We want to add a pull-out wall bracket for TVs to the range, for people with a 32 to 55 inch screen who watch it from the sofa, the table and the kitchen. Plan on 30,000 a year and a factory cost of about 30 euros. The heaviest screens weigh 40 kg. The mount must hold four times that without letting go, as the test houses ask. The screen side has to fit the VESA patterns from 200 x 200 to 600 x 400 mm. The wall side has to take 8 mm screws in timber studs 406 mm apart, or in masonry.

Pulled right out, the back of the screen should be at least 650 mm from the wall and turn 80 degrees to either side. Pushed home, it should be no more than 100 mm from the wall. People should be able to move it with one hand, 60 N at most, and it must stay where they leave it. It also needs to tilt at least 10 degrees down and 3 up, without tools.

Installers complain about two things. They don't want to be starting screws while someone holds up a 40 kg screen, and they want to correct a crooked one by 2 degrees either way after it's hung. Keep the power and signal cables from dangling. The mount itself should weigh under 8.5 kg so that one person can hold it to the wall. It's for dry rooms indoors.

**Design reasoning**

**What the screen does to the wall**

1. I take the 40 kg as 400 N, acting 40 mm in front of the screen's mounting face. The proof case is four times that, 1,600 N. The worst poses are straight out, which bends everything, and elbow square, which twists the arms.

2. Reach is 20 mm from wall to first pivot, arms of 340 and 305 mm, and 60 mm from the last pivot to the screen: 725 mm. At the wall that makes 400 N x 0.765 m = 306 N m. The upper screws stand 285 mm above the plate's lower edge, so that row pulls with about 1.1 kN.

**Two arms, then one**

3. All three pivots are upright, so the screen moves at one height and its weight does no work against the hand.

4. The arms are 38 x 19 x 1.5 mm steel tube. One such tube from the wall would see 1,600 N x 0.745 m = 1,190 N m at proof load, and it folds at about 680. I use two inner arms, 144 mm apart. The moment then becomes a pull and a push of about 8.3 kN, or 52 MPa in a 160 mm² section. Twist governs with the elbow square: 324 N m each, or 170 MPa of shear against 205 at yield.

5. Beyond the elbow one tube sees 1,600 x 0.405 = 648 N m at proof, 5% under folding. A thin wall would use that up, so it must be 2 mm thick: 880 N m, for 0.12 kg. A second outer arm would only add an elbow and a head. Walls of 3 mm on all three arms would add 1.1 kg and use up the mass limit.

6. The outer arm folds between the inner ones. Folded in front of them, it would add the 25 mm width of a covered arm and miss the 100 mm limit. As it is, the tilt head's ear lands on the wall plate's spine: 9.5 mm of spine, 18.8 mm of ear behind the pivot and 60 mm to the screen make 88 mm.

**Pivots that move by hand and stay put**

7. Ball bearings would let the screen drift and would need a brake as well. Flanged acetal bushes carry the load, and their flanges are the friction washers. They cost far less, which the price needs.

8. Acetal creeps, so disc springs under the nuts and the elbow's end screw keep up the squeeze. Each pin is keyed: a hexagon at the wall, a knurl at the elbow, a square neck at the head. Nothing turns under a nut as the arm swings.

9. The elbow pin is 14 mm. With the elbow square I estimate 90 N m in it, or 340 MPa in hardened steel that yields at 940. An 8 mm pin, as at the other pivots, would see 1,800 MPa.

**Tilt without tools**

10. The tilt bracket turns on two 8 mm shoulder screws and is clamped 68 mm above them by a hand lever. The screen's moment is 400 N x 95.5 mm = 38 N m. About 60 N on the 50 mm lever gives 2.5 kN. On four faces with friction of 0.2, that holds 136 N m at 68 mm. At proof load's 153 N m it slips to the slots' ends, whose strength must be worked out. Clamped on the pivot itself, at a 6.5 mm mean radius, it would hold 13 N m and slip.

11. Disc springs under the lever keep 1.2 kN, or 65 N m, when it is eased by a quarter turn, so that the screen doesn't drop. Eased further, it must be held by hand. If that hand slips, 40 kg tips forward until the arc slots end, so the lever is laser-marked HOLD SCREEN FIRST (in the parts list, but not yet drawn: along the outer face of its grip, in letters 3 mm high). A test must still show that the slots' ends catch a 40 kg screen let go at full upward tilt. The ends of the arc slots set 5 degrees up and 13 down.

**Hang first, level afterwards**

12. The frame is screwed to the screen on the floor. One headed stud on its back drops into a flared notch in the tilt bracket, 24 mm wide at the mouth. A screw 104 mm lower, in an arc slot, then locks it. Eased, it lets the screen roll 3 degrees either way about the stud. Two hooks would fix the roll, and the wall slots have only 0.5 mm of height to spare over 406 mm, under 0.1 degree.

**One frame for all hole patterns**

13. Two 30 x 15 x 1.5 mm crossbars pass through windows in two upright rails. The rails slide from 168 to 603 mm apart and have holes every 50 mm over 400 mm. Closed windows stop them lifting off. A thumb screw pinches each rail to the upper bar, through plastic liners.

**Making 30,000 a year**

- Wall rails, yoke, tilt bracket, back plate, centre plate and screen rails: progressive dies, which this volume pays for. Each keeps one thickness and round corners. The yoke's ear holes lie close to its bends, so they are drilled after folding.
- Spine and lugs: flat blanks from compound dies.
- Arms, sleeves, crossbars and spacer: stock tube, sawn; arm ends notched to fit the sleeves. This avoids casting tools and machined arms, for the sake of cost.
- Bolts, pins and stud: cold-headed, with plain shanks where the bushes turn on them.
- Weldments: MIG in jigs, then black powder, before any plastic goes on.
- Covers, bushes, liners and plugs: injection moulded, with even walls.
- Bought: nuts, screws, clamp bolt, disc springs, washers, rivet nuts and lever, which comes marked.

**Assembly**

1. Weld and coat the wall plate, arms, centre box and screen rails.
2. Press in the bushes, and the elbow pin into the upper arm.
3. Stack the outer and lower arms on the pin; fit its spring and screw.
4. Bolt the arms to the wall plate and the yoke to the outer arm. Set each pivot for drag.
5. Fit the tilt bracket on its shoulder screws, then spacer, friction washers, clamp bolt, springs and lever.
6. Set the rivet nuts in the crossbars and screw the bars into the centre box. Slide on the rails with their liners, then fit plugs, stop screws and thumb screws.
7. Hook on the frame, fit the level screw, and clip on the covers.

For patterns 200 mm high, whose holes the bars would cover, the rails go on the screen first and the bars are pushed through them.

**Check against the brief**

- Reach 650 mm: met, 725.
- Folded 100 mm: met, 88. The ear behind the head pivot costs depth, and the folded screen sits about 35 mm off centre, because the arms differ in length.
- Turn 80 degrees each way, pulled out: met, 90.
- Tilt 10 down, 3 up: met, 13 and 5. At full upward tilt the lever clears the screen by only about 1 mm. With the rails 200 mm apart and the frame rolled to its stop, the lever's tip grazes one rail. A shorter lever must cure both.
- Level 2 degrees: met straight out, 3 each way. With a heavy screen and the elbow square I expect about 2 degrees of lean, so it can be level in one pose only, and taking that lean out leaves 1 degree for other errors: too little. The arc slot must allow 4, and the buyer say if one level pose will do.
- Hanging without starting screws: met; the stud carries the screen before the level screw goes in.
- VESA patterns: met, 168 to 603 mm wide, 200 to 400 high.
- Studs at 406 mm: met, at the very end of the slots, so wider studs don't fit. Masonry can use any slots.
- Moving force 60 N, and staying put: to be tested. I estimate up to 50 N to pull the folded arm out with 40 kg on it. Tilting the screen back up takes 38 N m with the lever loose, or 100 N at a 55-inch screen's top edge, and 103 N m, or 270 N, with it eased by a quarter turn: a miss that needs a balance spring and less grip from the eased lever, unless the buyer exempts tilt.
- Four times the load: to be tested, with the 2 mm outer arm. As drawn, that arm sees 648 N m against 680 to fold it, but its edges yield. The elbow pin sees 360, against 420. The upper wall screws see 4.3 kN; their hold must be worked out.
- Cables: met along the arms, under clip-on covers; open loops remain at the pivots, and need clips, not yet in the model.
- Mass 8.5 kg: met, 7.4.
- Cost 30 euros: not costed; to be priced before the dies are ordered. Stock tube, die-cut sheet and plain bushes serve it.
- Dry rooms indoors: met by powder and zinc.

design.py (build123d, millimetres) builds the pieces and their assembly, and ends with product, the parts list, where each made piece names the folder of its shop programs. Its other words: bodies: what moves as one, the first standing still; joins: how the copies of a body hold; joints: a tree, each at 0 in the pose drawn; after: joints that move first; holds_by: the pair that keeps a setting, or hand, or load; stops: copies that meet at the end of a range; order: each copy with the way it comes from, and how far; show: about six seconds of the product at work; stands: false if it is held, hung or bolted down; mounted: what a wall, door or bench holds; set: formed after fitting; comes_out: pulls right out; carries: the load of its use; yearly: how many are made in a year; spec: the ratings, loads, sizes and flows of such a product. Part 1 of 2:

FILE: design.py
"""Full-motion TV wall mount: 40 kg, VESA 200 x 200 to 600 x 400. The wall is the plane x = 0."""
from math import cos, radians, sin, tan

from build123d import *


# Sheet gauges and their inside bend radii
PLATE, PLATE_R = 3.04, 3.04
HEAVY, HEAVY_R = 3.42, 3.42
BACK_T, BACK_R = 2.66, 1.5
SHEET, SHEET_R = 1.52, 1.52
CORNER, CHAMFER, WELD_GAP, CATCH_PLAY = 2, 0.6, 0.15, 0.4

# Arms; heights count from the middle of the outer arm
ARM_H, ARM_W, TUBE_WALL, TUBE_R = 38, 19, 1.5, 1.6
INNER_L, OUTER_L, ARM_Z = 340, 305, 72
ARM_SETBACK = 4
VENT_D, VENT_PITCH, VENT_Y = 4, 17, 5.8  # they vent the welded tube, and one takes the cable cover's peg
SLEEVE_D, WALL_SLEEVE, ELBOW_SLEEVE, MIDDLE_SLEEVE = 19, 66, 55, 75
HEAD_SLEEVE = ARM_H + 2 * 3  # a land of 3 above and below the tube takes the 2 mm fillet weld
PIVOT_D, PIVOT_BORE, PIVOT_HOLE, PIVOT_BUSH_L, PIVOT_FLANGE = 8, 12, 8.4, 12, 1
ELBOW_HOLE, ELBOW_BORE, ELBOW_BUSH_L, ELBOW_FLANGE = 14, 16, 20, 1.5  # the bushes bear 11 MPa at the rated load
ELBOW_D = ELBOW_HOLE - 0.12  # with the elbow square, the pin is bent by 90 N m; it folds at 420
ELBOW_Z = MIDDLE_SLEEVE / 2 + ELBOW_FLANGE
ELBOW_END = ELBOW_Z + ELBOW_SLEEVE

# Pivots, plain through every bush and plate: diameter, length, head across, head height
PIVOT_BOLT, PIVOT_THREAD_L = (PIVOT_D, 83.5, 16, 5), 12
SWIVEL_PIN, NECK_L, NECK_R = (PIVOT_D, 65, 14, 2.5), 3, 1.8
ELBOW_PIN, KNURL_D, KNURL_L = (ELBOW_D, 187, 17, 2.5), ELBOW_HOLE + 0.1, 8
ELBOW_TAP = 8, 18, 6.8, 23  # thread, its depth, drill, its depth

# Disc springs keep the drag of the pivots: outside, bore, thickness, height as fitted
PIVOT_SPRING = 18, 8.2, 1, 1.15  # in pairs; each nut is run up snug and then 200 degrees more, for 1.4 kN
ELBOW_SPRING = 18, 8.2, 0.8, 1.05  # the screw is run up snug and then 70 degrees more, for 0.55 kN
SPRING_H = PIVOT_SPRING[-1]

# Wall plate
PIVOT_X, SPINE_X, SPINE_T, SPINE_W = 20, 3.15, 6.35, 90
LUG_Z, LUG_W, NOTCH_W = 49, 22, 30
BOLT_Z = LUG_Z + WALL_SLEEVE + 2 * PIVOT_FLANGE
SHELF_Z = BOLT_Z + 1  # the bolt's head slides in the shelf, so this gap needs no fitting
WALL_RAIL_L, WALL_LEG = 424, 29
STUDS, WALL_SLOT_W, WALL_SLOT_Z = 406, 8.5, 20  # 8 mm screws in studs at 16 inches
WALL_SLOTS = [(25, 75), (95, 135), (173, STUDS / 2)]

# Wall cover; heights count from the shelf
COVER_L, COVER_WALL, COVER_R, COVER_BLEND, COVER_DRAFT = 434, 2, 8, 3.5, 3
COVER_DEPTH, COVER_END_DEPTH, COVER_H, COVER_END_H = 46, 25, 54, 37
BEVEL_Z, BEVEL_ANGLE, BEVEL_STEP, BEVEL_INSET = 12, 35, 0.9, 1.2
BLADE_X, BLADE_Y, BLADE_LEAD, CATCH_Y, CATCH_X, CATCH_W = 0.3, 154, 1.2, 55, 21, 14

# Cable covers; x counts from the grooved end, heights from the rim
DUCT_H, DUCT_FALL, DUCT_W, DUCT_WALL, DUCT_R, DUCT_LIP = 60, 5, 24.8, 2.2, 9, 3
LONG_DUCT, SHORT_DUCT = (228, 64), (182, 72)  # length, and that of the sloping end
RELIEF, GROOVE_R = 0.8, 1.1
LONG_PANEL, SHORT_PANEL = (40, 188, 37), (37, 164, 34)  # from, to, height
LONG_GROOVES = [(10.5, 48, 7), (20.5, 57, 16.5), (31, 69, 24.5), (41.5, 86, 31.5)]  # start height, end x, end height
SHORT_GROOVES = [(7, 32, -1), (17, 46, 8), (28, 55, 15.5), (38, 68, 23)]
BARB_IN, BARB_L, REST_X, REST_IN, PEG_IN = 17, 10, 45, 2.3, 3.3
BARB_GRIP, BARB_Z = TUBE_R + 0.8, DUCT_LIP - CATCH_PLAY  # the ledge reaches past the tube's round corner, onto its flat
INNER_DUCT, OUTER_DUCT = 60, 54  # along the arm, with the peg in the first vent

# Head; x counts from the swivel axis
YOKE_W, YOKE_WEB_W, YOKE_X, EAR_R = 40, 23, 21, 8
YOKE_Z = HEAD_SLEEVE / 2 + PIVOT_FLANGE
TILT_X, TILT_Z, TILT_UP, TILT_DOWN = 4.5, 34, 5, 13
CLAMP_HOLE, TILT_SLOT, WASHER_T, DISC_T = 6.5, 7, 1.6, 1  # clamp bolt
TILT_SHOULDER, TILT_SHOULDER_L, TILT_HOLE = 8, 5, 8.3
TILT_THREAD, TILT_THREAD_L, EAR_HOLE = 5, 10, 5.3  # the lock nut seats clear of the ear's bend; at 5.5 N m the shoulder bears 220 MPa
SPACER_D, SPACER_WALL, SPACER_L = 9, 1.2, YOKE_W - 2 * HEAVY - 0.2  # the ears close on it
CHEEK_Y = YOKE_W / 2 + WASHER_T + PLATE
CHEEK_X, CHEEK_TOP = 13, 65
LEVER_L, LEVER_SPLAY, LEVER_HUB = 50, 15, 31
EASED = 90  # degrees of the lever; its springs then still press with 1.2 kN, which holds the rated screen

# The frame hangs by a stud in a notch of the tilt bracket, and is levelled about it; a screw in an arc slot locks it
HANGER_Z, HANGER_D, HANGER_L, HANGER_HEAD, HANGER_HEAD_H, SPIGOT_D, SPIGOT_L = 52, 10, 3.7, 18, 3, 8, 4.5
NOTCH_PLAY, MOUTH_W, MOUTH_H = 0.2, 24, 7
LEVEL_Z, LEVEL_ANGLE, LEVEL_D, LEVEL_SLOT, LEVEL_NUT_HOLE, TAIL_W, TAIL_END = -52, 3, 6, 6.6, 8.75, 34, -62

# Frame
BAR_L, BAR_H, BAR_W, BAR_X, BAR_Z = 658, 30, 15, 42.5, 100
BAR_SCREW_Y, BAR_HOLE, BAR_PLAY = 35, 6, 0.7
RIVET_NUT_D, RIVET_NUT_HEAD = 7.2, 8.2  # after powder the hole takes a body of 7, which swells to fill it
STOP_Y, STOP_PILOT, STOP_HEAD = 320, 2.8, 6.6
PLUG_FLANGE, PLUG_L, PLUG_WALL, PLUG_BOSS = 1, 12, 1.4, 7
BACK_X, FRAME_Z = BAR_X - BAR_W / 2 - BACK_T, BAR_Z + BAR_H / 2
CENTRE_W, CENTRE_SIDE, FLANGE_W, FIELD_D, FIELD_H = 110, 168, 94, 74, 1

# TV rail; x counts from its face, y from its line of holes. The face mates with VESA MIS-F, M8.
FACE_X, RAIL_L, RAIL_OUT, RAIL_IN, RAIL_DEPTH, INNER_FLANGE_L = 60, 420, 14, 28, 7.5, 330
VESA_HOLE, VESA_PITCH, VESA_HOLES, VESA_SLOT = 8.6, 50, 9, 29
RAIL_TAPER = [(23, 185), (12, 194), (12, 202), (6, RAIL_L / 2)]
LOBE_DEPTH, LOBE_TOP, LOBE_FOOT, WINDOW_Z = 30.5, 36, 86, 99
BEAD_Y, BEAD_W, BEAD_H = 16.5, 3, 1.5
BEAD_L, BEAD_Z = 179, 92.5  # struck as two lengths that end short of the tapered edge
LINER_W, LINER_H, LINER_WALL, LINER_RIM, LINER_FLANGE, LINER_PLAY = 15.6, 33, 1, 3.5, 1.2, 0.2
TAB_Z, TAB_W, TAB_T, TAB_OFFSET, TAB_THREAD = 80, 18, 4.5, 2, 4  # under the upper bar, on which the rail hangs
TAB_L = RAIL_OUT + RAIL_IN - 2 * (SHEET + WELD_GAP)
SAFETY_L, SAFETY_HEAD, SAFETY_HEAD_H = 16, 16, 3.5  # a thumb screw: fingers reach it between the bars, and can't crush the liners
RAIL_MID, WINDOW_X = (RAIL_IN - RAIL_OUT) / 2, BAR_X - FACE_X
RAIL_DROP = WINDOW_Z + LINER_H / 2 + LINER_PLAY - FRAME_Z

SHOULDER_ANGLE, ELBOW_ANGLE, SWIVEL_ANGLE, LEVER_ANGLE, RAIL_Y = 60, -101, 40, 40, 270

UPRIGHT = (Align.CENTER, Align.CENTER, Align.MIN)
HANGING = (Align.CENTER, Align.CENTER, Align.MAX)
SIDES = (1, -1)


def span(x0, x1, y0, y1):
    """A rectangle between two corners."""
    return Face(Wire.make_polygon([(min(x0, x1), min(y0, y1)), (max(x0, x1), min(y0, y1)), (max(x0, x1), max(y0, y1)), (min(x0, x1), max(y0, y1))]))


def channel(web, tip, y0, y1, t, r):
    """Section of a folded U: the outside of its web lies at x = web, and its legs end at x = tip."""
    way = 1 if tip > web else -1
    with BuildSketch() as section:
        for inset, mode in ((0, Mode.ADD), (t, Mode.SUBTRACT)):
            face = span(web + way * inset, tip, y0 + inset, y1 - inset)
            add(face.fillet_2d(r + t - inset, face.vertices().group_by(Axis.X)[0 if way > 0 else -1]), mode=mode)
    return section.sketch


def tube_section(w, h):
    with BuildSketch() as section:
        RectangleRounded(w, h, TUBE_R)
        offset(amount=-TUBE_WALL, mode=Mode.SUBTRACT)
    return section.sketch


# Wall plate

def make_wall_rail():
    end = WALL_RAIL_L / 2
    with BuildPart() as rail:
        with BuildSketch(Plane.XZ):
            add(channel(0, COVER_DEPTH, 0, 2 * WALL_LEG, PLATE, PLATE_R))
        extrude(amount=end, both=True)
        with BuildSketch(Plane.YZ):
            RectangleRounded(WALL_RAIL_L, 2 * WALL_LEG, 4)
            for a, b in WALL_SLOTS:
                with Locations([(side * (a + b) / 2, WALL_SLOT_Z) for side in SIDES]):
                    SlotCenterToCenter(b - a, WALL_SLOT_W, mode=Mode.SUBTRACT)
            with Locations([(y, WALL_SLOT_Z) for y in (-BLADE_Y, 0, BLADE_Y)]):
                Circle(WALL_SLOT_W / 2, mode=Mode.SUBTRACT)
        extrude(amount=COVER_DEPTH, mode=Mode.INTERSECT)
        with BuildSketch() as shelf:
            with BuildLine():
                nose = COVER_END_DEPTH - COVER_WALL - 0.2
                Polyline((nose, end), (0, end), (0, -end), (nose, -end))
                ThreePointArc((nose, -end), (COVER_DEPTH - COVER_WALL - 0.8, 0), (nose, end))
            make_face()
            fillet(shelf.vertices().group_by(Axis.X)[-1], 5)
            with Locations([(CATCH_X - 3.5, side * CATCH_Y) for side in SIDES]):
                RectangleRounded(7, CATCH_W + 4, 1.6, mode=Mode.SUBTRACT)
            # The pivot bolt's head is keyed in this hexagon
            with Locations((PIVOT_X, 0)):
                RegularPolygon((PIVOT_BOLT[2] + PIVOT_HOLE - PIVOT_D) / 2, 6, major_radius=False, rotation=30, mode=Mode.SUBTRACT)
        extrude(amount=WALL_LEG, mode=Mode.INTERSECT)
    return rail.part


def make_spine():
    with BuildPart() as spine:
        with BuildSketch(Plane.YZ.offset(SPINE_X)) as web:
            Rectangle(SPINE_W, 2 * SHELF_Z)
            for side in SIDES:
                add(span(-NOTCH_W / 2, NOTCH_W / 2, side * (LUG_Z - HEAVY), side * SHELF_Z), mode=Mode.SUBTRACT)
            fillet([v for v in web.vertices() if abs(v.Y) > LUG_Z], 3.2)
            fillet([v for v in web.vertices() if abs(v.Y) < LUG_Z], (NOTCH_W - LUG_W) / 2)
        extrude(amount=SPINE_T)
    return spine.part


def make_lug():
    # Its tail is welded to the floor of the spine's notch
    with BuildPart() as lug:
        with BuildSketch() as plan:
            add(span(1 - PIVOT_X, 0, -LUG_W / 2, LUG_W / 2))
            fillet(plan.vertices().group_by(Axis.X)[0], CORNER)
            Circle(LUG_W / 2)
        extrude(amount=-HEAVY)
        Hole(PIVOT_HOLE / 2)
    return lug.part


def bow(inset):
    """A drafted block on the wall cover's plan, with its bowed front."""
    end = COVER_L / 2
    with BuildPart() as block:
        with BuildSketch() as plan:
            with BuildLine():
                Polyline((COVER_END_DEPTH, end - 1), (-10, end + 0.4), (-10, -end - 0.4), (COVER_END_DEPTH, 1 - end))
                ThreePointArc((COVER_END_DEPTH, 1 - end), (COVER_DEPTH, 0), (COVER_END_DEPTH, end - 1))
            make_face()
            fillet(plan.vertices().group_by(Axis.X)[-1], COVER_R)
            if inset:
                offset(amount=-inset)
        extrude(amount=COVER_H + 2, dir=(0, 0, 1), taper=COVER_DRAFT)
    return block.part


def cover_body(wall, steps):
    """The wall cover's solid form, less a wall: an arched top, and a front that is bevelled in steps (inset, rise)."""
    bevel = Plane((COVER_DEPTH, 0, BEVEL_Z), z_dir=(cos(radians(BEVEL_ANGLE)), 0, sin(radians(BEVEL_ANGLE))))
    terraces = Part() + [bow(inset).split(bevel.offset(rise), Keep.BOTTOM) for inset, rise in steps]
    block, end = bow(wall), COVER_L / 2 + 2
    with BuildPart() as body:
        for x, fall in ((-12, wall - 1), (48, wall + 4)):
            with BuildSketch(Plane.YZ.offset(x)):
                with BuildLine():
                    Polyline((-end, COVER_END_H - fall), (-end, -1), (end, -1), (end, COVER_END_H - fall))
                    ThreePointArc((end, COVER_END_H - fall), (0, COVER_H - fall), (-end, COVER_END_H - fall))
                make_face()
        loft(ruled=True)
        add(block, mode=Mode.INTERSECT)
        fillet([e for e in body.faces().sort_by(Axis.Z)[-1].edges() if e.center().X > 0], COVER_BLEND - wall)
        add(terraces, mode=Mode.INTERSECT)
    return body.part


def cover_room():
    return cover_body(COVER_WALL, [(COVER_WALL, 2 * BEVEL_STEP - COVER_WALL - 0.4)])


def make_wall_cover():
    outside = cover_body(0, [(-1, 0), (BEVEL_INSET, BEVEL_STEP), (2 * BEVEL_INSET, 2 * BEVEL_STEP)])
    inside = cover_room()
    with BuildPart() as room:
        add(inside)
        # Two blades bear on the tops of holes in the wall rail's leg, and two sprung arms catch in its shelf
        with BuildSketch(Plane.YZ.offset(BLADE_X)):
            with Locations([(side * BLADE_Y, WALL_SLOT_Z + 0.25) for side in SIDES]):
                Rectangle(1.2, WALL_SLOT_W - 0.7)
        with BuildSketch(Plane.YZ.offset(CATCH_X - 4)):
            with Locations([(side * CATCH_Y, PLATE + 0.9) for side in SIDES]):
                Rectangle(CATCH_W, 1.2)
        extrude(amount=COVER_DEPTH, taper=-0.6, mode=Mode.SUBTRACT)
    with BuildPart() as cover:
        add(outside)
        add(room.part, mode=Mode.SUBTRACT)
        split(bisect_by=Plane.YZ)
        # The blades find their holes while the barbs still lift the cover
        chamfer(cover.edges().filter_by(Axis.Y).filter_by_position(Axis.X, BLADE_X - 0.01, BLADE_X + 0.01), BLADE_LEAD)
        # The barbs lead in at 30 degrees and hold at 60, so that a firm pull takes the cover off
        with BuildSketch(*[Plane.XZ.offset(side * CATCH_Y) for side in SIDES]):
            with Locations((CATCH_X - CATCH_PLAY, PLATE)):
                Polygon((0.4, 0.6), (-3.4, 0.6), (-0.9, -0.8), (-0.4, -0.8), align=None)
        extrude(amount=CATCH_W / 2 - 0.5, both=True)
    return cover.part


# Arms

def make_arm(centres):
    with BuildPart() as arm:
        with BuildSketch(Plane.YZ):
            add(tube_section(ARM_W, ARM_H))
        extrude(amount=centres / 2 - ARM_SETBACK, both=True)
        with GridLocations(centres, 0, 2, 1):
            Hole(SLEEVE_D / 2)
        with Locations([(side * VENT_PITCH / 2, VENT_Y) for side in SIDES]):
            Cylinder(VENT_D / 2, ARM_H, align=UPRIGHT, mode=Mode.SUBTRACT)
    return arm.part


def make_inner_arm():
    return make_arm(INNER_L)


def make_outer_arm():
    return make_arm(OUTER_L)


def make_ring(outside, bore, length):
    with BuildPart() as ring:
        Cylinder(outside / 2, length, align=UPRIGHT)
        Hole(bore / 2)
    return ring.part


def make_wall_sleeve():
    return make_ring(SLEEVE_D, PIVOT_BORE, WALL_SLEEVE)


def make_elbow_sleeve():
    return make_ring(SLEEVE_D, ELBOW_HOLE, ELBOW_SLEEVE)


def make_middle_sleeve():
    return make_ring(SLEEVE_D, ELBOW_BORE, MIDDLE_SLEEVE)


def make_head_sleeve():
    return make_ring(SLEEVE_D, PIVOT_BORE, HEAD_SLEEVE)


def make_bush(pin, sleeve, length, flange, draft=0):
    """The flange stands on z = 0 and is the thrust washer. Two barbed rings, 0.34 oversize, are crushed in the sleeve."""
    seat, bore = (sleeve + 0.04) / 2, (pin + 0.2) / 2
    mouth = bore + (length + flange) * tan(radians(draft))
    rings = [corner for z in (-9, -5) for corner in ((seat, z), (seat + 0.15, z + 0.5), (seat, z + 0.6))]
    with BuildPart() as bush:
        with BuildSketch(Plane.XZ):
            Polygon((mouth, flange), (bore, -length), (seat - 0.2, -length), (seat, 0.6 - length), *rings,
                    (seat, 0), (SLEEVE_D / 2, 0), (SLEEVE_D / 2, flange), align=None)
        revolve()
    return bush.part


def make_pivot_bush():
    return make_bush(PIVOT_D, PIVOT_BORE, PIVOT_BUSH_L, PIVOT_FLANGE)


def make_elbow_bush():
    # Its bore opens toward the flange by as much as the loaded pin leans, so that the whole length bears
    return make_bush(ELBOW_D, ELBOW_BORE, ELBOW_BUSH_L, ELBOW_FLANGE, draft=0.5)


def shank(d, length):
    with BuildPart() as rod:
        Cylinder(d / 2, length, align=HANGING)
        chamfer(rod.edges().sort_by(Axis.Z)[0], CHAMFER)
    return rod.part


def make_pin(d, length, flats, height):
    """A headed pin: the hexagon stands on z = 0 and the shank points down."""
    stem = shank(d, length)
    with BuildPart() as pin:
        with BuildSketch():
            RegularPolygon(flats / 2, 6, major_radius=False)
        extrude(amount=height)
        Cone(flats / 2 + 2 * height, flats / 2, height, align=UPRIGHT, mode=Mode.INTERSECT)
        add(stem)
    return pin.part


def make_pivot_bolt():
    # Its head passes through the shelf and bears on the bush, so that the nut squeezes the sleeve against the lug
    return make_pin(*PIVOT_BOLT)


def make_elbow_pin():
    # Its knurl is pressed into the upper arm, so that nothing turns under the end screw
    plain, (thread, thread_depth, drill, depth) = make_pin(*ELBOW_PIN), ELBOW_TAP
    with BuildPart() as pin:
        add(plain)
        Cylinder(KNURL_D / 2, KNURL_L, align=HANGING)
        with Locations(pin.faces().sort_by(Axis.Z)[0]):
            CounterBoreHole(drill / 2, thread / 2, thread_depth, depth)
    return pin.part


def make_swivel_pin():
    # It goes in head up, its square neck is keyed in the yoke, and the spacer lies over its head
    d, length, head, height = SWIVEL_PIN
    stem = shank(d, length)
    with BuildPart() as pin:
        Cylinder(head / 2, height, align=UPRIGHT)
        chamfer(pin.edges().sort_by(Axis.Z)[-1], CHAMFER)
        with BuildSketch():
            RectangleRounded(d, d, NECK_R)
        extrude(amount=-NECK_L)
        add(stem)
    return pin.part


def duct_body(length, wall, draft=0):
    """A cable cover's solid form, less a wall. Its crown falls toward the far end."""
    with BuildPart() as body:
        for x, height in ((0, DUCT_H), (length, DUCT_H - DUCT_FALL)):
            half, top = DUCT_W / 2 - wall, height - wall
            crown = half - top * tan(radians(draft))
            with BuildSketch(Plane.YZ.offset(x)) as section:
                Polygon((-half, 0), (half, 0), (crown, top), (-crown, top), align=None)
                fillet(section.vertices().group_by(Axis.Y)[-1], DUCT_R - wall)
        loft(ruled=True)
    return body.part


def duct_relief(panel, grooves):
    """A sunk, bevelled panel on each side, and the four round grooves that run into it."""
    start, end, height = panel
    radius = (end - start) ** 2 / (8 * height) + height / 2
    floor = Plane.XZ.offset(DUCT_W / 2 - RELIEF)
    y = floor.origin.Y - GROOVE_R - 0.05
    with BuildPart() as relief:
        with Locations(floor * Pos((start + end) / 2, height - radius)):
            Cone(radius, radius + 0.8, 1, align=UPRIGHT)
        for z0, x, z in grooves:
            path = Edge.make_tangent_arc((-1, y, z0), (1, 0, 0), (x, y, z))
            with BuildSketch(Plane(path @ 0, z_dir=(1, 0, 0))):
                Circle(GROOVE_R)
            sweep(path=path)
        mirror(about=Plane.XZ)
    return relief.part


def duct_side(length, slope):
    """The outline along a cable cover, drawn right across it."""
    with BuildPart() as side:
        with BuildSketch(Plane.XZ):
            with BuildLine():
                ThreePointArc((0, 0), (8, 31), (31, DUCT_H + 1))
                Polyline((31, DUCT_H + 1), (length - slope - 8, DUCT_H + 1), (length - slope, 53),
                         (length - 24, 40), (length - 7, 38), (length, 0), (0, 0))
            make_face()
        extrude(amount=DUCT_W, both=True)
    return side.part


def duct_mouths(length):
    """The open ends above the barbs, drafted toward the crown."""
    with BuildPart() as mouths:
        with BuildSketch():
            with Locations((0, 0), (length, 0)):
                Rectangle(2 * BARB_IN, DUCT_W - 2 * DUCT_WALL)
        extrude(amount=DUCT_H, taper=-0.6)
    return mouths.part


def make_cable_cover(length, slope, panel, grooves, peg):
    outside, inside = duct_body(length, 0), duct_body(length, DUCT_WALL, draft=0.8)
    outline, mouths, relief = duct_side(length, slope), duct_mouths(length), duct_relief(panel, grooves)
    with BuildPart() as room:
        add(inside)
        # Narrow ribs rest on the tube's edges and leave the cables 14 x 14; a peg under the fifth enters a vent
        tube = Plane.XY.offset(DUCT_LIP + ARM_H)
        with BuildSketch(tube):
            with Locations([(x, side * ARM_W / 2) for x in (REST_X, length - slope - 4) for side in SIDES]):
                Rectangle(1.1, 2 * REST_IN)
            with Locations((peg, ARM_W / 2)):
                Rectangle(1.1, 2 * PEG_IN)
        extrude(amount=DUCT_H - ARM_H, taper=-0.6, mode=Mode.SUBTRACT)
        with Locations(tube * Pos(peg, ARM_W / 2 - PEG_IN)):
            Box(1.1, 1.2, 2, align=(Align.CENTER, Align.MIN, Align.MAX), mode=Mode.SUBTRACT)
    with BuildPart() as cover:
        add(outside)
        add(room.part, mode=Mode.SUBTRACT)
        add(mouths, mode=Mode.SUBTRACT)
        add(outline, mode=Mode.INTERSECT)
        add(relief, mode=Mode.SUBTRACT)
        # Four barbs lead in at 45 degrees and hold by square ledges, whose heels centre the tube; spreading the walls frees them
        tip, heel, root = BARB_Z - 0.5, BARB_GRIP + 0.15, BARB_GRIP + 1.2
        with BuildSketch(Plane.YZ.offset(BARB_IN - BARB_L - 1), Plane.YZ.offset(length - BARB_IN + 1)):
            with Locations((ARM_W / 2 - BARB_GRIP, 0)):
                Polygon((0, BARB_Z), (0, tip), (tip, 0), (root, 0), (root, BARB_Z + 4), (heel, BARB_Z + 2.5), (heel, BARB_Z), align=None)
            mirror(about=Plane.YZ)
        extrude(amount=BARB_L, dir=(1, 0, 0))
    return cover.part


def make_long_cable_cover():
    return make_cable_cover(*LONG_DUCT, LONG_PANEL, LONG_GROOVES, (INNER_L - VENT_PITCH) / 2 - INNER_DUCT)


def make_short_cable_cover():
    return make_cable_cover(*SHORT_DUCT, SHORT_PANEL, SHORT_GROOVES, (OUTER_L - VENT_PITCH) / 2 - OUTER_DUCT)

# Head and frame

def make_yoke():
    # A C round the head sleeve, with two ears folded from each leg; the die leaves it a little open and the nut draws it up
    top, front = YOKE_Z + HEAVY, TILT_X + EAR_R
    with BuildPart() as yoke:
        with BuildSketch(Plane((front, 0, 0), (0, 0, 1), (-1, 0, 0))):
            add(channel(YOKE_Z, TILT_Z + 2 * EAR_R, -YOKE_W / 2, YOKE_W / 2, HEAVY, HEAVY_R))
        extrude(amount=2 * EAR_R)
        with BuildSketch(Plane.XZ):
            SlotCenterPoint((TILT_X, 0), (TILT_X, TILT_Z), 2 * EAR_R)
        extrude(amount=YOKE_W, both=True, mode=Mode.INTERSECT)
        mirror(about=Plane.XY)
        with BuildSketch(Plane.XZ):
            add(channel(YOKE_X, -SLEEVE_D / 2, -top, top, HEAVY, HEAVY_R))
        extrude(amount=YOKE_WEB_W / 2, both=True)
        corners = yoke.edges().filter_by(Axis.Z).filter_by_position(Axis.X, -EAR_R, front + 0.1)
        fillet([e for e in corners if abs(e.center().Z) < top], 1.5)
        fillet(yoke.edges().filter_by(Axis.Z).group_by(Axis.X)[0], 4)
        Hole(PIVOT_HOLE / 2)
        with BuildSketch():
            RectangleRounded(PIVOT_HOLE, PIVOT_HOLE, NECK_R)
        extrude(amount=top, mode=Mode.SUBTRACT)
        # The upper ears pass the clamp bolt, and the lower ones the tilt screws
        for z, d in ((TILT_Z, CLAMP_HOLE), (-TILT_Z, EAR_HOLE)):
            with Locations(Plane.XZ * Pos(TILT_X, z)):
                Hole(d / 2)
    return yoke.part


def make_spacer():
    return make_ring(SPACER_D, SPACER_D - 2 * SPACER_WALL, SPACER_L)


def arc_slot(centre, radius, width, start, sweep):
    """A slot along an arc, with square ends and round corners."""
    with BuildSketch() as slot:
        with BuildLine():
            inner = CenterArc(centre, radius - width / 2, start, sweep)
            outer = CenterArc(centre, radius + width / 2, start, sweep)
            Line(inner @ 0, outer @ 0)
            Line(inner @ 1, outer @ 1)
        make_face()
        fillet(slot.vertices(), 1.6)
    return slot.sketch


def make_tilt_bracket():
    # Drawn as clamped; the die leaves each cheek half a degree open, so that the washers slip in
    neck, screw = 2.7, 1.7  # degrees of their slots that half the clamp bolt's square neck and half the level screw take
    tilt_slot = arc_slot((TILT_X, -TILT_Z), 2 * TILT_Z, TILT_SLOT, 90 - TILT_UP - neck, TILT_UP + TILT_DOWN + 2 * neck)
    level_slot = arc_slot((0, HANGER_Z), HANGER_Z - LEVEL_Z, LEVEL_SLOT, -90 - LEVEL_ANGLE - screw, 2 * (LEVEL_ANGLE + screw))
    ear = CenterArc((TILT_X, -TILT_Z), 2 * TILT_Z, 80, 10 + TILT_DOWN).edge()
    foot, seat, web = -TILT_Z - EAR_R, HANGER_D / 2 + NOTCH_PLAY, Plane.YZ.offset(BACK_X)
    with BuildPart() as bracket:
        with BuildSketch():
            add(channel(BACK_X, -BACK_X, -CHEEK_Y, CHEEK_Y, PLATE, PLATE_R))
        extrude(amount=CHEEK_TOP, both=True)
        with BuildSketch(Plane.XZ) as cheek:
            add(span(CHEEK_X, BACK_X, foot, CHEEK_TOP))
            SlotArc(ear, 2 * EAR_R)
            SlotCenterPoint((CHEEK_X, -TILT_Z), (TILT_X, -TILT_Z), 2 * EAR_R)
            fillet([v for v in cheek.vertices() if abs(v.X - CHEEK_X) < 0.001 and v.Y > -TILT_Z], 3)
            add(tilt_slot, mode=Mode.SUBTRACT)
            with Locations((TILT_X, -TILT_Z)):
                Circle(TILT_HOLE / 2, mode=Mode.SUBTRACT)
        extrude(amount=CHEEK_Y, both=True, mode=Mode.INTERSECT)
        # The web's tail, with the levelling slot
        with BuildSketch(web) as tail:
            add(span(-TAIL_W / 2, TAIL_W / 2, TAIL_END, foot))
            fillet(tail.vertices().group_by(Axis.Y)[0], 4)
            add(level_slot, mode=Mode.SUBTRACT)
        extrude(amount=-PLATE)
        # The notch for the hanger stud, with a flared mouth
        with BuildSketch(web):
            Polygon((0, HANGER_Z), (seat, HANGER_Z), (seat, CHEEK_TOP - MOUTH_H), (MOUTH_W / 2, CHEEK_TOP), (0, CHEEK_TOP), align=None)
            mirror(about=Plane.YZ)
            with Locations((0, HANGER_Z)):
                Circle(seat)
        extrude(amount=-PLATE, mode=Mode.SUBTRACT)
        corners = [e for e in bracket.edges().filter_by(Axis.X) if abs(e.center().Y) <= TAIL_W / 2 + 0.01]
        fillet([e for e in corners if e.center().Z > HANGER_Z + 1 or abs(e.center().Z - foot) < 0.01], 1.5)
    return bracket.part


def hanger_profile():
    """The stud's spigot, and its shoulder and head, as (r, z). The bevel under the head leads the bracket's web in."""
    spigot, r, rim, top = SPIGOT_D / 2, HANGER_D / 2, HANGER_HEAD / 2, HANGER_L + HANGER_HEAD_H
    return ([(0, -SPIGOT_L), (spigot, -SPIGOT_L), (spigot, 0)],
            [(r, 0), (r, HANGER_L), (rim - 1.5, HANGER_L), (rim, HANGER_L + 1), (rim, top - CHAMFER), (rim - CHAMFER, top), (0, top)])


def make_hanger_stud():
    # Its shoulder stands on the back plate, and its spigot is welded inside
    spigot, head = hanger_profile()
    with BuildPart() as stud:
        with BuildSketch(Plane.XZ):
            Polygon(*spigot, *head, align=None)
        revolve()
    return stud.part


def make_back_plate():
    top, tip = FRAME_Z + BACK_T, BAR_X + BAR_W / 2 - 0.3
    with BuildPart() as plate:
        with BuildSketch(Plane.XZ):
            add(channel(BACK_X, tip, -top, top, BACK_T, BACK_R))
        extrude(amount=FLANGE_W / 2, both=True)
        fillet(plate.edges().filter_by(Axis.Z).group_by(Axis.X)[-1], CORNER)
        with BuildSketch(Plane.YZ.offset(BACK_X)) as web:
            Rectangle(FLANGE_W, 2 * BAR_Z)
            Rectangle(CENTRE_W - 2 * SHEET - 0.1, CENTRE_SIDE)
            fillet(web.vertices(), CORNER)
        extrude(amount=BACK_T)
        for z, d in ((HANGER_Z, SPIGOT_D + 0.2), (LEVEL_Z, LEVEL_NUT_HOLE)):
            with Locations(Plane.YZ * Pos(0, z)):
                Hole(d / 2)
        with Locations([(BAR_X, side * BAR_SCREW_Y) for side in SIDES]):
            Hole(BAR_HOLE / 2)
    return plate.part


def make_centre_plate():
    # Drawn as the welding jig closes it; the die leaves each flange one degree open
    face, narrow = BAR_X + BAR_W / 2 + BAR_PLAY + SHEET, CENTRE_W - 2 * (SHEET + SHEET_R + 1)
    with BuildPart() as plate:
        with BuildSketch():
            add(channel(face, BACK_X, -CENTRE_W / 2, CENTRE_W / 2, SHEET, SHEET_R))
        extrude(amount=CENTRE_SIDE / 2, both=True)
        fillet(plate.edges().filter_by(Axis.Y).group_by(Axis.X)[0], 1)
        with BuildSketch(Plane.YZ.offset(face)):
            RectangleRounded(narrow, 2 * FRAME_Z, 1)
        extrude(amount=-SHEET)
        fillet([e for e in plate.edges().filter_by(Axis.X) if abs(abs(e.center().Y) - narrow / 2) < 0.01 and abs(e.center().Z) < BAR_Z], 0.8)
        for x, mode in ((face, Mode.ADD), (face - SHEET, Mode.SUBTRACT)):
            with Locations(Plane.YZ.offset(x)):
                Cone(FIELD_D / 2 + FIELD_H, FIELD_D / 2, FIELD_H, align=UPRIGHT, mode=mode)
    return plate.part


def make_crossbar():
    with BuildPart() as bar:
        with BuildSketch(Plane.XZ):
            add(tube_section(BAR_W, BAR_H))
        extrude(amount=BAR_L / 2, both=True)
        with Locations([(0, side * BAR_SCREW_Y, BAR_H / 2) for side in SIDES]):
            CounterSinkHole(RIVET_NUT_D / 2, RIVET_NUT_HEAD / 2, 2 * TUBE_WALL, 90)
        with BuildSketch(Plane.YZ):
            with GridLocations(2 * STOP_Y, 0, 2, 1):
                Circle(STOP_PILOT / 2)
        extrude(amount=-BAR_W, mode=Mode.SUBTRACT)
    return bar.part


def make_end_plug():
    # It slips into the bar, and the stop screw runs into its boss
    w, h = BAR_W - 2 * TUBE_WALL - 0.4, BAR_H - 2 * TUBE_WALL - 0.4
    screw = (0, STOP_Y - BAR_L / 2)
    with BuildPart() as plug:
        with BuildSketch(Plane.YZ):
            for side in SIDES:
                add(span(side * h / 2, side * (h / 2 - PLUG_WALL), -PLUG_L, PLUG_FLANGE / 2))
            with Locations(screw):
                Rectangle(h, PLUG_WALL)
                Circle(PLUG_BOSS / 2)
        extrude(amount=w / 2, both=True, taper=1)
        with BuildSketch(Plane.YZ):
            with Locations(screw):
                Circle(STOP_PILOT / 2)
        extrude(amount=w, both=True, mode=Mode.SUBTRACT)
        with BuildSketch():
            RectangleRounded(BAR_W, BAR_H, TUBE_R)
        extrude(amount=PLUG_FLANGE)
    return plug.part


def make_tv_rail():
    end, edge = RAIL_L / 2, RAIL_IN - SHEET - SHEET_R - 0.8
    with BuildPart() as rail:
        with BuildSketch():
            add(channel(0, -LOBE_DEPTH, -RAIL_OUT, RAIL_IN, SHEET, SHEET_R))
        extrude(amount=end, both=True)
        # Two lobes in each flange, with windows for the crossbars
        with BuildSketch(Plane.XZ) as flank:
            add(span(-RAIL_DEPTH, 0, -end, end))
            with Locations((0, WINDOW_Z), (0, -WINDOW_Z)):
                Polygon((-RAIL_DEPTH, -LOBE_FOOT / 2), (-RAIL_DEPTH, LOBE_FOOT / 2), (-LOBE_DEPTH, LOBE_TOP / 2), (-LOBE_DEPTH, -LOBE_TOP / 2), align=None)
            fillet([v for v in flank.vertices().group_by(Axis.X)[1] if abs(v.Y) < end], 20)
            fillet(flank.vertices().group_by(Axis.X)[0], 8)
            fillet([v for v in flank.vertices() if abs(v.Y) == end and v.X < 0], CORNER)
            with Locations((WINDOW_X, WINDOW_Z), (WINDOW_X, -WINDOW_Z)):
                RectangleRounded(LINER_W + 2 * (LINER_WALL + LINER_PLAY), LINER_H + 2 * (LINER_WALL + LINER_PLAY), CORNER, mode=Mode.SUBTRACT)
        extrude(amount=RAIL_IN, both=True, mode=Mode.INTERSECT)
        # The inner flange stops short, and the face tapers to an ear round each end hole
        with BuildSketch(Plane.YZ) as taper:
            Polygon((RAIL_IN + 5, INNER_FLANGE_L / 2), (RAIL_IN + 5, end), *RAIL_TAPER[::-1], (edge, INNER_FLANGE_L / 2), align=None)
            fillet(taper.vertices().filter_by_position(Axis.Y, INNER_FLANGE_L / 2 + 1, end - 1), 8)
            fillet(taper.vertices().group_by(Axis.Y)[0], 0.8)
            mirror(about=Plane.XZ)
        extrude(amount=-LOBE_DEPTH, mode=Mode.SUBTRACT)
        with BuildSketch(Plane.YZ):
            with GridLocations(0, VESA_PITCH, 1, VESA_HOLES):
                Circle(VESA_HOLE / 2)
            with GridLocations(0, VESA_PITCH, 1, VESA_HOLES - 1):
                SlotOverall(VESA_SLOT, VESA_HOLE, rotation=90)
        extrude(amount=-SHEET, mode=Mode.SUBTRACT)
        # The stiffening bead
        for x, mode in ((-SHEET, Mode.ADD), (0, Mode.SUBTRACT)):
            with BuildSketch(Plane((x, BEAD_Y, 0), (0, 0, 1), (-1, 0, 0))):
                with GridLocations(2 * BEAD_Z, 0, 2, 1):
                    SlotOverall(BEAD_L + 2 * BEAD_H, BEAD_W + 2 * BEAD_H)
            extrude(amount=BEAD_H, taper=45, mode=mode)
    return rail.part


def make_liner():
    # The rim stands on z = 0, outside the rail's flange
    depth = SHEET + CATCH_PLAY + 2
    with BuildPart() as liner:
        with BuildSketch():
            RectangleRounded(LINER_W + 2 * LINER_RIM, LINER_H + 2 * LINER_RIM, 4)
        extrude(amount=LINER_FLANGE)
        fillet(liner.edges().group_by(Axis.Z)[-1], 0.6)
        with BuildSketch():
            RectangleRounded(LINER_W + 2 * LINER_WALL, LINER_H + 2 * LINER_WALL, CORNER)
        extrude(amount=-depth)
        with BuildSketch(Plane.XZ):
            with Locations((LINER_W / 2 + LINER_WALL, -depth)):
                Polygon((0, 0), (0.7, 1.5), (0.7, 2), (0, 2), align=None)
            mirror(about=Plane.YZ)
        extrude(amount=5, both=True)
        with BuildSketch():
            RectangleRounded(LINER_W, LINER_H, 1)
        extrude(amount=depth, both=True, mode=Mode.SUBTRACT)
    return liner.part


def make_safety_tab():
    with BuildPart() as tab:
        with Locations((TAB_OFFSET, 0)):
            Box(TAB_W, TAB_L, TAB_T, align=HANGING)
        Hole(TAB_THREAD / 2)
    return tab.part


# Bought parts: screws bear on z = 0 and point down; nuts stand on z = 0

def make_disc_spring(outside, bore, t, height):
    """A cone as fitted, with its outer rim on z = 0."""
    with BuildPart() as disc:
        with BuildSketch(Plane.XZ):
            Polygon((bore / 2, height - t), (outside / 2 - 0.5, 0), (outside / 2, 0), (outside / 2, t), (bore / 2 + 0.5, height), (bore / 2, height), align=None)
        revolve()
    return disc.part


def make_lock_nut(d, flats, height, collar):
    with BuildPart() as nut:
        Cylinder(flats * 0.58, height, align=UPRIGHT)
        chamfer(nut.edges().filter_by(GeomType.CIRCLE), flats * 0.07)
        with BuildSketch():
            RegularPolygon(flats / 2, 6, major_radius=False)
        extrude(amount=height, mode=Mode.INTERSECT)
        with Locations((0, 0, height)):
            Cone(flats * 0.47, flats * 0.4, collar, align=UPRIGHT)
        Hole(d / 2)
    return nut.part


def make_screw(d, length, head, height, key=0):
    """A round head with a hexagon socket for that key, or with a cross recess."""
    stem = shank(d, length)
    with BuildPart() as screw:
        Cylinder(head / 2, height, align=UPRIGHT)
        fillet(screw.edges().sort_by(Axis.Z)[-1], height * (0.85 if key else 0.55))
        add(stem)
        with BuildSketch(Plane((0, 0, height), (1, 0, 0), (0, 0, -1))):
            if key:
                RegularPolygon(key / 2, 6, major_radius=False)
            else:
                Rectangle(head * 0.55, d / 5)
                Rectangle(d / 5, head * 0.55)
        extrude(amount=key / 2 if key else height * 0.6, mode=Mode.SUBTRACT)
    return screw.part


def make_tilt_screw():
    """A lock nut draws its shoulder against the yoke's ear, and the cheek turns on it."""
    plain = make_screw(TILT_THREAD, TILT_SHOULDER_L + TILT_THREAD_L, 12, 3.5)
    with BuildPart() as screw:
        add(plain)
        Cylinder(TILT_SHOULDER / 2, TILT_SHOULDER_L, align=HANGING)
    return screw.part


def make_safety_screw():
    stem = shank(TAB_THREAD, SAFETY_L)
    with BuildPart() as screw:
        Cylinder(SAFETY_HEAD / 2, SAFETY_HEAD_H, align=UPRIGHT)
        chamfer(screw.edges().filter_by(GeomType.CIRCLE), CHAMFER)
        add(stem)
    return screw.part


def make_level_screw():
    stem = shank(LEVEL_D, 12)
    with BuildPart() as screw:
        Cylinder(5, 6, align=UPRIGHT)
        chamfer(screw.edges().sort_by(Axis.Z)[-1], 0.5)
        add(stem)
        with BuildSketch(Plane.XY.offset(6)):
            RegularPolygon(2.5, 6, major_radius=False)
        extrude(amount=-3.3, mode=Mode.SUBTRACT)
    return screw.part


def make_level_nut():
    with BuildPart() as nut:
        Cylinder(5.5, 4, align=UPRIGHT)
        Cylinder(LEVEL_NUT_HOLE / 2, 0.9, align=HANGING)
        Hole(LEVEL_D / 2)
    return nut.part


def make_rivet_nut():
    """As set: its head lies flush at z = 0, and its bulge grips the wall from inside."""
    r, head = RIVET_NUT_D / 2, RIVET_NUT_HEAD / 2
    with BuildPart() as nut:
        with BuildSketch(Plane.XZ):
            Polygon((2.5, 0), (2.5, -9), (r, -9), (r, -3), (r + 1, -2.5), (r + 1, -TUBE_WALL), (r, -TUBE_WALL), (r, r - head), (head, 0), align=None)
        revolve()
    return nut.part


def make_clamp_bolt():
    # Its square neck runs in the far cheek's slot and keeps it from turning
    stem = shank(6, 65)
    with BuildPart() as bolt:
        Cylinder(7, 3.4, align=UPRIGHT)
        fillet(bolt.edges().sort_by(Axis.Z)[-1], 3)
        with BuildSketch():
            RectangleRounded(6.2, 6.2, 1.4)
        extrude(amount=-2.8)
        add(stem)
    return bolt.part


def make_lever():
    with BuildPart() as lever:
        with BuildSketch(Plane.XZ):
            Polygon((0, 0), (6, 0), (6, 4), (7, 4), (6, LEVER_HUB), (0, LEVER_HUB), align=None)
        revolve()
        fillet(lever.edges().sort_by(Axis.Z)[-1], 1)
        grip = Plane(Pos(0, 0, LEVER_HUB - 4.5) * Rot(0, -LEVER_SPLAY, 0) * Plane.YZ.location)
        for along, w, h in ((2, 9, 8), (LEVER_L, 8.5, 5.5)):
            with BuildSketch(grip.offset(along)):
                RectangleRounded(w, h, 2)
        loft()
        fillet(lever.faces().sort_by(Axis.X)[-1].edges(), 1.5)
        with Locations((0, 0, LEVER_HUB - 3)):
            Cylinder(4, 5, align=UPRIGHT, mode=Mode.SUBTRACT)
            Sphere(3.2)
        Cylinder(3, 17, align=UPRIGHT, mode=Mode.SUBTRACT)
    return lever.part


# Frames of the moving bodies
WALL = Pos(0, 0, RAIL_L / 2 + RAIL_DROP)
INNER = WALL * Pos(PIVOT_X, 0, 0) * Rot(0, 0, SHOULDER_ANGLE)
ELBOW = INNER * Pos(INNER_L, 0, 0)
OUTER = ELBOW * Rot(0, 0, ELBOW_ANGLE)
HEAD = OUTER * Pos(OUTER_L, 0, 0) * Rot(0, 0, SWIVEL_ANGLE)
OVER = Rot(180, 0, 0)
BOTH = (Rot(0, 0, 0), OVER)
NEAR, FAR = Rot(90, 0, 0), Rot(-90, 0, 0)
TILT, CLAMP = HEAD * Pos(TILT_X, 0, -TILT_Z), HEAD * Pos(TILT_X, 0, TILT_Z)
RAILS = [HEAD * Pos(FACE_X, 0, -RAIL_DROP) * turn * Pos(0, -RAIL_Y, 0) for turn in BOTH]
LOCKS = [HEAD * Pos(BAR_X, side * (RAIL_MID - RAIL_Y), 0) for side in SIDES]
REAR = Rot(0, -90, 0)
HANGER, LEVEL = HEAD * Pos(BACK_X, 0, HANGER_Z), HEAD * Pos(BACK_X, 0, LEVEL_Z)
SEATS = [turn * seat for turn in BOTH for seat in (Pos(0, 0, BOLT_Z - PIVOT_FLANGE), Pos(0, 0, LUG_Z + PIVOT_FLANGE) * OVER)]
STUBS = [*(WALL * turn * Pos(PIVOT_X, 0, LUG_Z - HEAVY) * OVER for turn in BOTH), HEAD * OVER * Pos(0, 0, YOKE_Z + HEAVY)]  # where a pivot's thread comes out
BARS = [HEAD * Pos(BAR_X, 0, side * BAR_Z) for side in SIDES]
BAR_SCREWS = [HEAD * turn * Pos(BAR_X, side * BAR_SCREW_Y) for turn in BOTH for side in SIDES]

if __name__ == "__main__":
    wall_rail, wall_cover, inner_arm, cable_cover = make_wall_rail(), make_wall_cover(), make_inner_arm(), make_long_cable_cover()
    wall_sleeve, elbow_sleeve, pivot_bush, elbow_bush = make_wall_sleeve(), make_elbow_sleeve(), make_pivot_bush(), make_elbow_bush()
    crossbar, end_plug, tv_rail, liner, safety_tab = make_crossbar(), make_end_plug(), make_tv_rail(), make_liner(), make_safety_tab()
    lug, pivot_bolt, pivot_nut = make_lug(), make_pivot_bolt(), make_lock_nut(8, 13, 6, 2)
    pivot_spring, tilt_screw, tilt_nut = make_disc_spring(*PIVOT_SPRING), make_tilt_screw(), make_lock_nut(TILT_THREAD, 8, 3.8, 1.2)
    bar_screw, rivet_nut = make_screw(5, 12, 9.5, 3.7), make_rivet_nut()
    washer, large_washer = make_ring(12, 6.4, WASHER_T), make_ring(18, 6.4, WASHER_T)
    disc_spring = make_ring(18, 6.2, DISC_T)  # a pair of cones, rim to rim, that the locked lever presses flat at 1.6 kN
    stop_screw, safety_screw = make_screw(3.5, 9.5, STOP_HEAD, 2.9), make_safety_screw()
    assembly = Compound(children=[
        WALL * make_spine(),  # Spine-1
        *[WALL * turn * Pos(PIVOT_X, 0, LUG_Z) * lug for turn in BOTH],  # Lug
        *[WALL * turn * Pos(0, 0, SHELF_Z) * wall_rail for turn in BOTH],  # Wall rail
        *[WALL * turn * Pos(0, 0, SHELF_Z) * wall_cover for turn in BOTH],  # Wall cover
        *[WALL * turn * Pos(PIVOT_X, 0, BOLT_Z) * Rot(0, 0, 30) * pivot_bolt for turn in BOTH],  # Pivot bolt
        *[stub * Pos(0, 0, SPRING_H) * turn * pivot_spring for stub in STUBS for turn in BOTH[::-1]],  # Pivot spring
        *[stub * Pos(0, 0, 2 * SPRING_H) * pivot_nut for stub in STUBS],  # Pivot nut
        *[INNER * turn * Pos(INNER_L / 2, 0, ARM_Z) * inner_arm for turn in BOTH],  # Inner arm
        *[INNER * turn * Pos(0, 0, LUG_Z + PIVOT_FLANGE) * wall_sleeve for turn in BOTH],  # Wall sleeve
        *[INNER * seat * pivot_bush for seat in SEATS],  # Pivot bush
        *[ELBOW * turn * Pos(0, 0, ELBOW_Z) * elbow_sleeve for turn in BOTH],  # Elbow sleeve
        ELBOW * Pos(0, 0, ELBOW_END) * make_elbow_pin(),  # Elbow pin-1
        ELBOW * OVER * Pos(0, 0, ELBOW_END) * make_disc_spring(*ELBOW_SPRING),  # Elbow spring-1
        ELBOW * OVER * Pos(0, 0, ELBOW_END + ELBOW_SPRING[-1]) * make_screw(8, 16, 18, 2.5, key=5),  # Elbow screw-1
        INNER * Pos(INNER_DUCT + VENT_PITCH, 0, ARM_Z - ARM_H / 2 - DUCT_LIP) * cable_cover,  # Long cable cover-1
        INNER * OVER * Pos(INNER_DUCT, 0, ARM_Z - ARM_H / 2 - DUCT_LIP) * cable_cover,  # Long cable cover-2
        OUTER * OVER * Pos(OUTER_DUCT, 0, -ARM_H / 2 - DUCT_LIP) * make_short_cable_cover(),  # Short cable cover-1
        OUTER * OVER * Pos(OUTER_L / 2, 0, 0) * make_outer_arm(),  # Outer arm-1
        OUTER * Pos(0, 0, -MIDDLE_SLEEVE / 2) * make_middle_sleeve(),  # Middle sleeve-1
        *[OUTER * turn * Pos(0, 0, MIDDLE_SLEEVE / 2) * elbow_bush for turn in BOTH],  # Elbow bush

        HEAD * Pos(0, 0, -HEAD_SLEEVE / 2) * make_head_sleeve(),  # Head sleeve-1
        *[HEAD * turn * Pos(0, 0, HEAD_SLEEVE / 2) * pivot_bush for turn in BOTH],  # Pivot bush
        HEAD * make_yoke(),  # Yoke-1
        HEAD * Pos(0, 0, YOKE_Z + HEAVY) * make_swivel_pin(),  # Swivel pin-1
        CLAMP * FAR * Pos(0, 0, -SPACER_L / 2) * make_spacer(),  # Spacer-1
        *[CLAMP * way * Pos(0, 0, YOKE_W / 2) * large_washer for way in (NEAR, FAR)],  # Friction washer
        *[TILT * way * Pos(0, 0, YOKE_W / 2 + TILT_SHOULDER_L) * Rot(0, 0, 30) * tilt_screw for way in (NEAR, FAR)],  # Tilt screw
        *[TILT * way * Pos(0, 0, YOKE_W / 2 - HEAVY) * OVER * Rot(0, 0, 30) * tilt_nut for way in (NEAR, FAR)],  # Tilt nut
        CLAMP * FAR * Pos(0, 0, CHEEK_Y) * make_clamp_bolt(),  # Clamp bolt-1
        CLAMP * NEAR * Pos(0, 0, CHEEK_Y) * large_washer,  # Clamp washer-1
        *[CLAMP * NEAR * Pos(0, 0, CHEEK_Y + WASHER_T + n * DISC_T) * disc_spring for n in range(2)],  # Disc spring
        CLAMP * NEAR * Pos(0, 0, CHEEK_Y + WASHER_T + 2 * DISC_T) * Rot(0, 0, LEVER_ANGLE - 90) * make_lever(),  # Lever-1
        HEAD * make_tilt_bracket(),  # Tilt bracket-1
        HEAD * make_back_plate(),  # Back plate-1
        HANGER * REAR * make_hanger_stud(),  # Hanger stud-1
        LEVEL * REAR * OVER * Pos(0, 0, BACK_T) * make_level_nut(),  # Level nut-1
        LEVEL * REAR * Pos(0, 0, PLATE) * washer,  # Level washer-1
        LEVEL * REAR * Pos(0, 0, PLATE + WASHER_T) * make_level_screw(),  # Level screw-1
        HEAD * make_centre_plate(),  # Centre plate-1
        *[bar * turn * crossbar for bar, turn in zip(BARS, BOTH)],  # Crossbar
        *[place * Pos(0, 0, FRAME_Z + BACK_T) * bar_screw for place in BAR_SCREWS],  # Bar screw
        *[place * Pos(0, 0, FRAME_Z) * rivet_nut for place in BAR_SCREWS],  # Rivet nut
        *[bar * way * Pos(0, 0, BAR_L / 2) * end_plug for way in (NEAR, FAR) for bar in BARS],  # End plug
        *[bar * Pos(-BAR_W / 2, -side * STOP_Y, 0) * REAR * stop_screw for side in SIDES for bar in BARS],  # Stop screw
        *[rail * tv_rail for rail in RAILS],  # TV rail
        *[Pos(0, 0, LINER_PLAY) * rail * Pos(WINDOW_X, y, side * WINDOW_Z) * way * liner for rail in RAILS for y, way in ((-RAIL_OUT, NEAR), (RAIL_IN, FAR)) for side in SIDES],  # Liner
        *[place * Pos(0, 0, TAB_Z) * safety_tab for place in LOCKS],  # Safety tab
        *[place * Pos(0, 0, BAR_Z - BAR_H / 2 - SAFETY_L) * OVER * safety_screw for place in LOCKS],  # Safety screw
    ])


def copies(name, *numbers):
    return [f"{name}-{n}" for n in numbers]


def point(frame):
    return [round(v, 3) for v in frame.position]


def heading(frame, x, y, z):
    return [round(v, 6) for v in (frame * Pos(x, y, z)).position - frame.position]


def put(names, way, travel):
    return {"put": [names] if isinstance(names, str) else names, "from": way, "travel": travel}


def inner_arm_steps(n, outward, inward):
    return {"group": f"inner arm {n}", "steps": [
        {"put": [f"Inner arm-{n}"]},
        put(f"Wall sleeve-{n}", heading(INNER, -1, 0, 0), 20), put(f"Elbow sleeve-{n}", heading(INNER, 1, 0, 0), 20),
        put(f"Pivot bush-{2 * n - 1}", outward, 20), put(f"Pivot bush-{2 * n}", inward, 20)]}


def nut_steps(n, way):
    return [put(name, way, 15) for name in (*copies("Pivot spring", 2 * n - 1, 2 * n), f"Pivot nut-{n}")]


def rail_steps(n, outward, inward):
    return {"group": f"rail {n}", "steps": [
        {"put": [f"TV rail-{n}"]}, put(f"Safety tab-{n}", BACK, 30),
        put(copies("Liner", 4 * n - 3, 4 * n - 2), outward, 10), put(copies("Liner", 4 * n - 1, 4 * n), inward, 10)]}


UP, DOWN = [0, 0, 1], [0, 0, -1]
FRONT, BACK, LEFT, RIGHT = (heading(HEAD, x, y, 0) for x, y in ((1, 0), (-1, 0), (0, -1), (0, 1)))
RAIL_RANGE = [CENTRE_W / 2 + LINER_FLANGE + RAIL_IN - RAIL_Y, STOP_Y - STOP_HEAD / 2 - LINER_FLANGE - RAIL_OUT - RAIL_Y]
BLACK, PLASTIC, ZINC = "#2b292d paint", "#222124 plastic", "zinc steel"
S235, S355, DC01 = "mild steel S235", "structural steel S355", "steel DC01"
BOLT_STEEL, STUD_STEEL, ACETAL = "bolt steel 23MnB4", "cold-heading steel C10C", "acetal (POM)"
MADE = {
    "Spine": (S355, BLACK), "Lug": (S355, BLACK), "Wall rail": (S355, BLACK), "Wall cover": ("ABS", PLASTIC),
    "Inner arm": (S355, BLACK), "Outer arm": (S355, BLACK), "Long cable cover": ("ABS", PLASTIC), "Short cable cover": ("ABS", PLASTIC),
    "Wall sleeve": (S355, BLACK), "Elbow sleeve": (S355, BLACK), "Middle sleeve": (S355, BLACK), "Head sleeve": (S355, BLACK),
    "Pivot bush": (ACETAL, "white plastic"), "Elbow bush": (ACETAL, "white plastic"),
    "Pivot bolt": (BOLT_STEEL, ZINC), "Elbow pin": (BOLT_STEEL, ZINC), "Swivel pin": (BOLT_STEEL, ZINC),
    "Yoke": (S355, BLACK), "Spacer": (S355, ZINC), "Tilt bracket": (S235, BLACK), "Hanger stud": (STUD_STEEL, BLACK),
    "Back plate": (DC01, BLACK), "Centre plate": (DC01, BLACK), "Crossbar": (S355, BLACK), "End plug": ("PP", PLASTIC),
    "TV rail": (S235, BLACK), "Liner": ("PA6", PLASTIC), "Safety tab": (S355, BLACK),
}
PLATED, SPRUNG = {"material": "steel", "finish": ZINC}, {"material": "spring steel", "finish": "blackened steel"}

product = {
    "name": "Full-motion TV wall mount",
    "yearly": 30000,
    "pieces": {
        **{name: {"folder": name.lower().replace(" ", "_"), "material": material, "finish": finish} for name, (material, finish) in MADE.items()},
        "Pivot nut": {"bought": "all-metal lock nut DIN 980 V M8", **PLATED,
                      "threads": [{"male": False, "d": 8, "pitch": 1.25, "from": [0, 0, 0], "to": [0, 0, 8]}]},
        "Pivot spring": {"bought": "disc spring washer 18 x 8.2 x 1, free height 1.5", **SPRUNG},
        "Elbow spring": {"bought": "disc spring washer 18 x 8.2 x 0.8, free height 1.3", **SPRUNG},
        "Elbow screw": {"bought": "flat-head socket connector screw M8x16 with locking patch", **PLATED,
                        "threads": [{"male": True, "d": 8, "pitch": 1.25, "from": [0, 0, 0], "to": [0, 0, -16]}]},
        "Friction washer": {"bought": "cotton-phenolic washer 6.4 x 18 x 1.6", "material": "phenolic laminate", "finish": "black plastic"},
        "Tilt screw": {"bought": "pan-head shoulder screw M5x10, shoulder 8 x 5, cross recess, class 8.8", **PLATED,
                       "threads": [{"male": True, "d": TILT_THREAD, "pitch": 0.8, "from": [0, 0, -TILT_SHOULDER_L - 2], "to": [0, 0, -TILT_SHOULDER_L - TILT_THREAD_L]}]},
        "Tilt nut": {"bought": "all-metal lock nut DIN 980 V M5", **PLATED,
                     "threads": [{"male": False, "d": TILT_THREAD, "pitch": 0.8, "from": [0, 0, 0], "to": [0, 0, 5]}]},
        "Level screw": {"bought": "ISO4762 M6x12"},
        "Level washer": {"bought": "ISO7089 M6"},
        "Level nut": {"bought": "CLINCH M6"},
        "Clamp bolt": {"bought": "cup head bolt with short square neck M6x65, class 8.8", **PLATED,
                       "threads": [{"male": True, "d": 6, "pitch": 1, "from": [0, 0, -47], "to": [0, 0, -65]}]},
        "Clamp washer": {"bought": "large washer 6.4 x 18 x 1.6", **PLATED},
        "Disc spring": {"bought": "disc spring washer 18 x 6.2 x 1, free height 1.45", **SPRUNG},
        "Lever": {"bought": "adjustable clamping lever M6, 50 mm, steel insert, laser-marked HOLD SCREEN FIRST", "material": "PA6-GF30", "finish": "black plastic", "grams": 18,
                  "threads": [{"male": False, "d": 6, "pitch": 1, "from": [0, 0, 0], "to": [0, 0, 17]}]},
        "Bar screw": {"bought": "ISO7045 M5x12"},  # bought with a locking patch
        "Rivet nut": {"bought": "countersunk blind rivet nut M5", **PLATED, "set": True,
                      "threads": [{"male": False, "d": 5, "pitch": 0.8, "from": [0, 0, -3], "to": [0, 0, -9]}]},
        "Stop screw": {"bought": "TAPPING 3.5x9.5"},
        "Safety screw": {"bought": "knurled thumb screw DIN 653 M4x16", "material": "steel", "finish": "blackened steel",
                         "threads": [{"male": True, "d": TAB_THREAD, "pitch": 0.7, "from": [0, 0, 0], "to": [0, 0, -SAFETY_L]}]},
    },
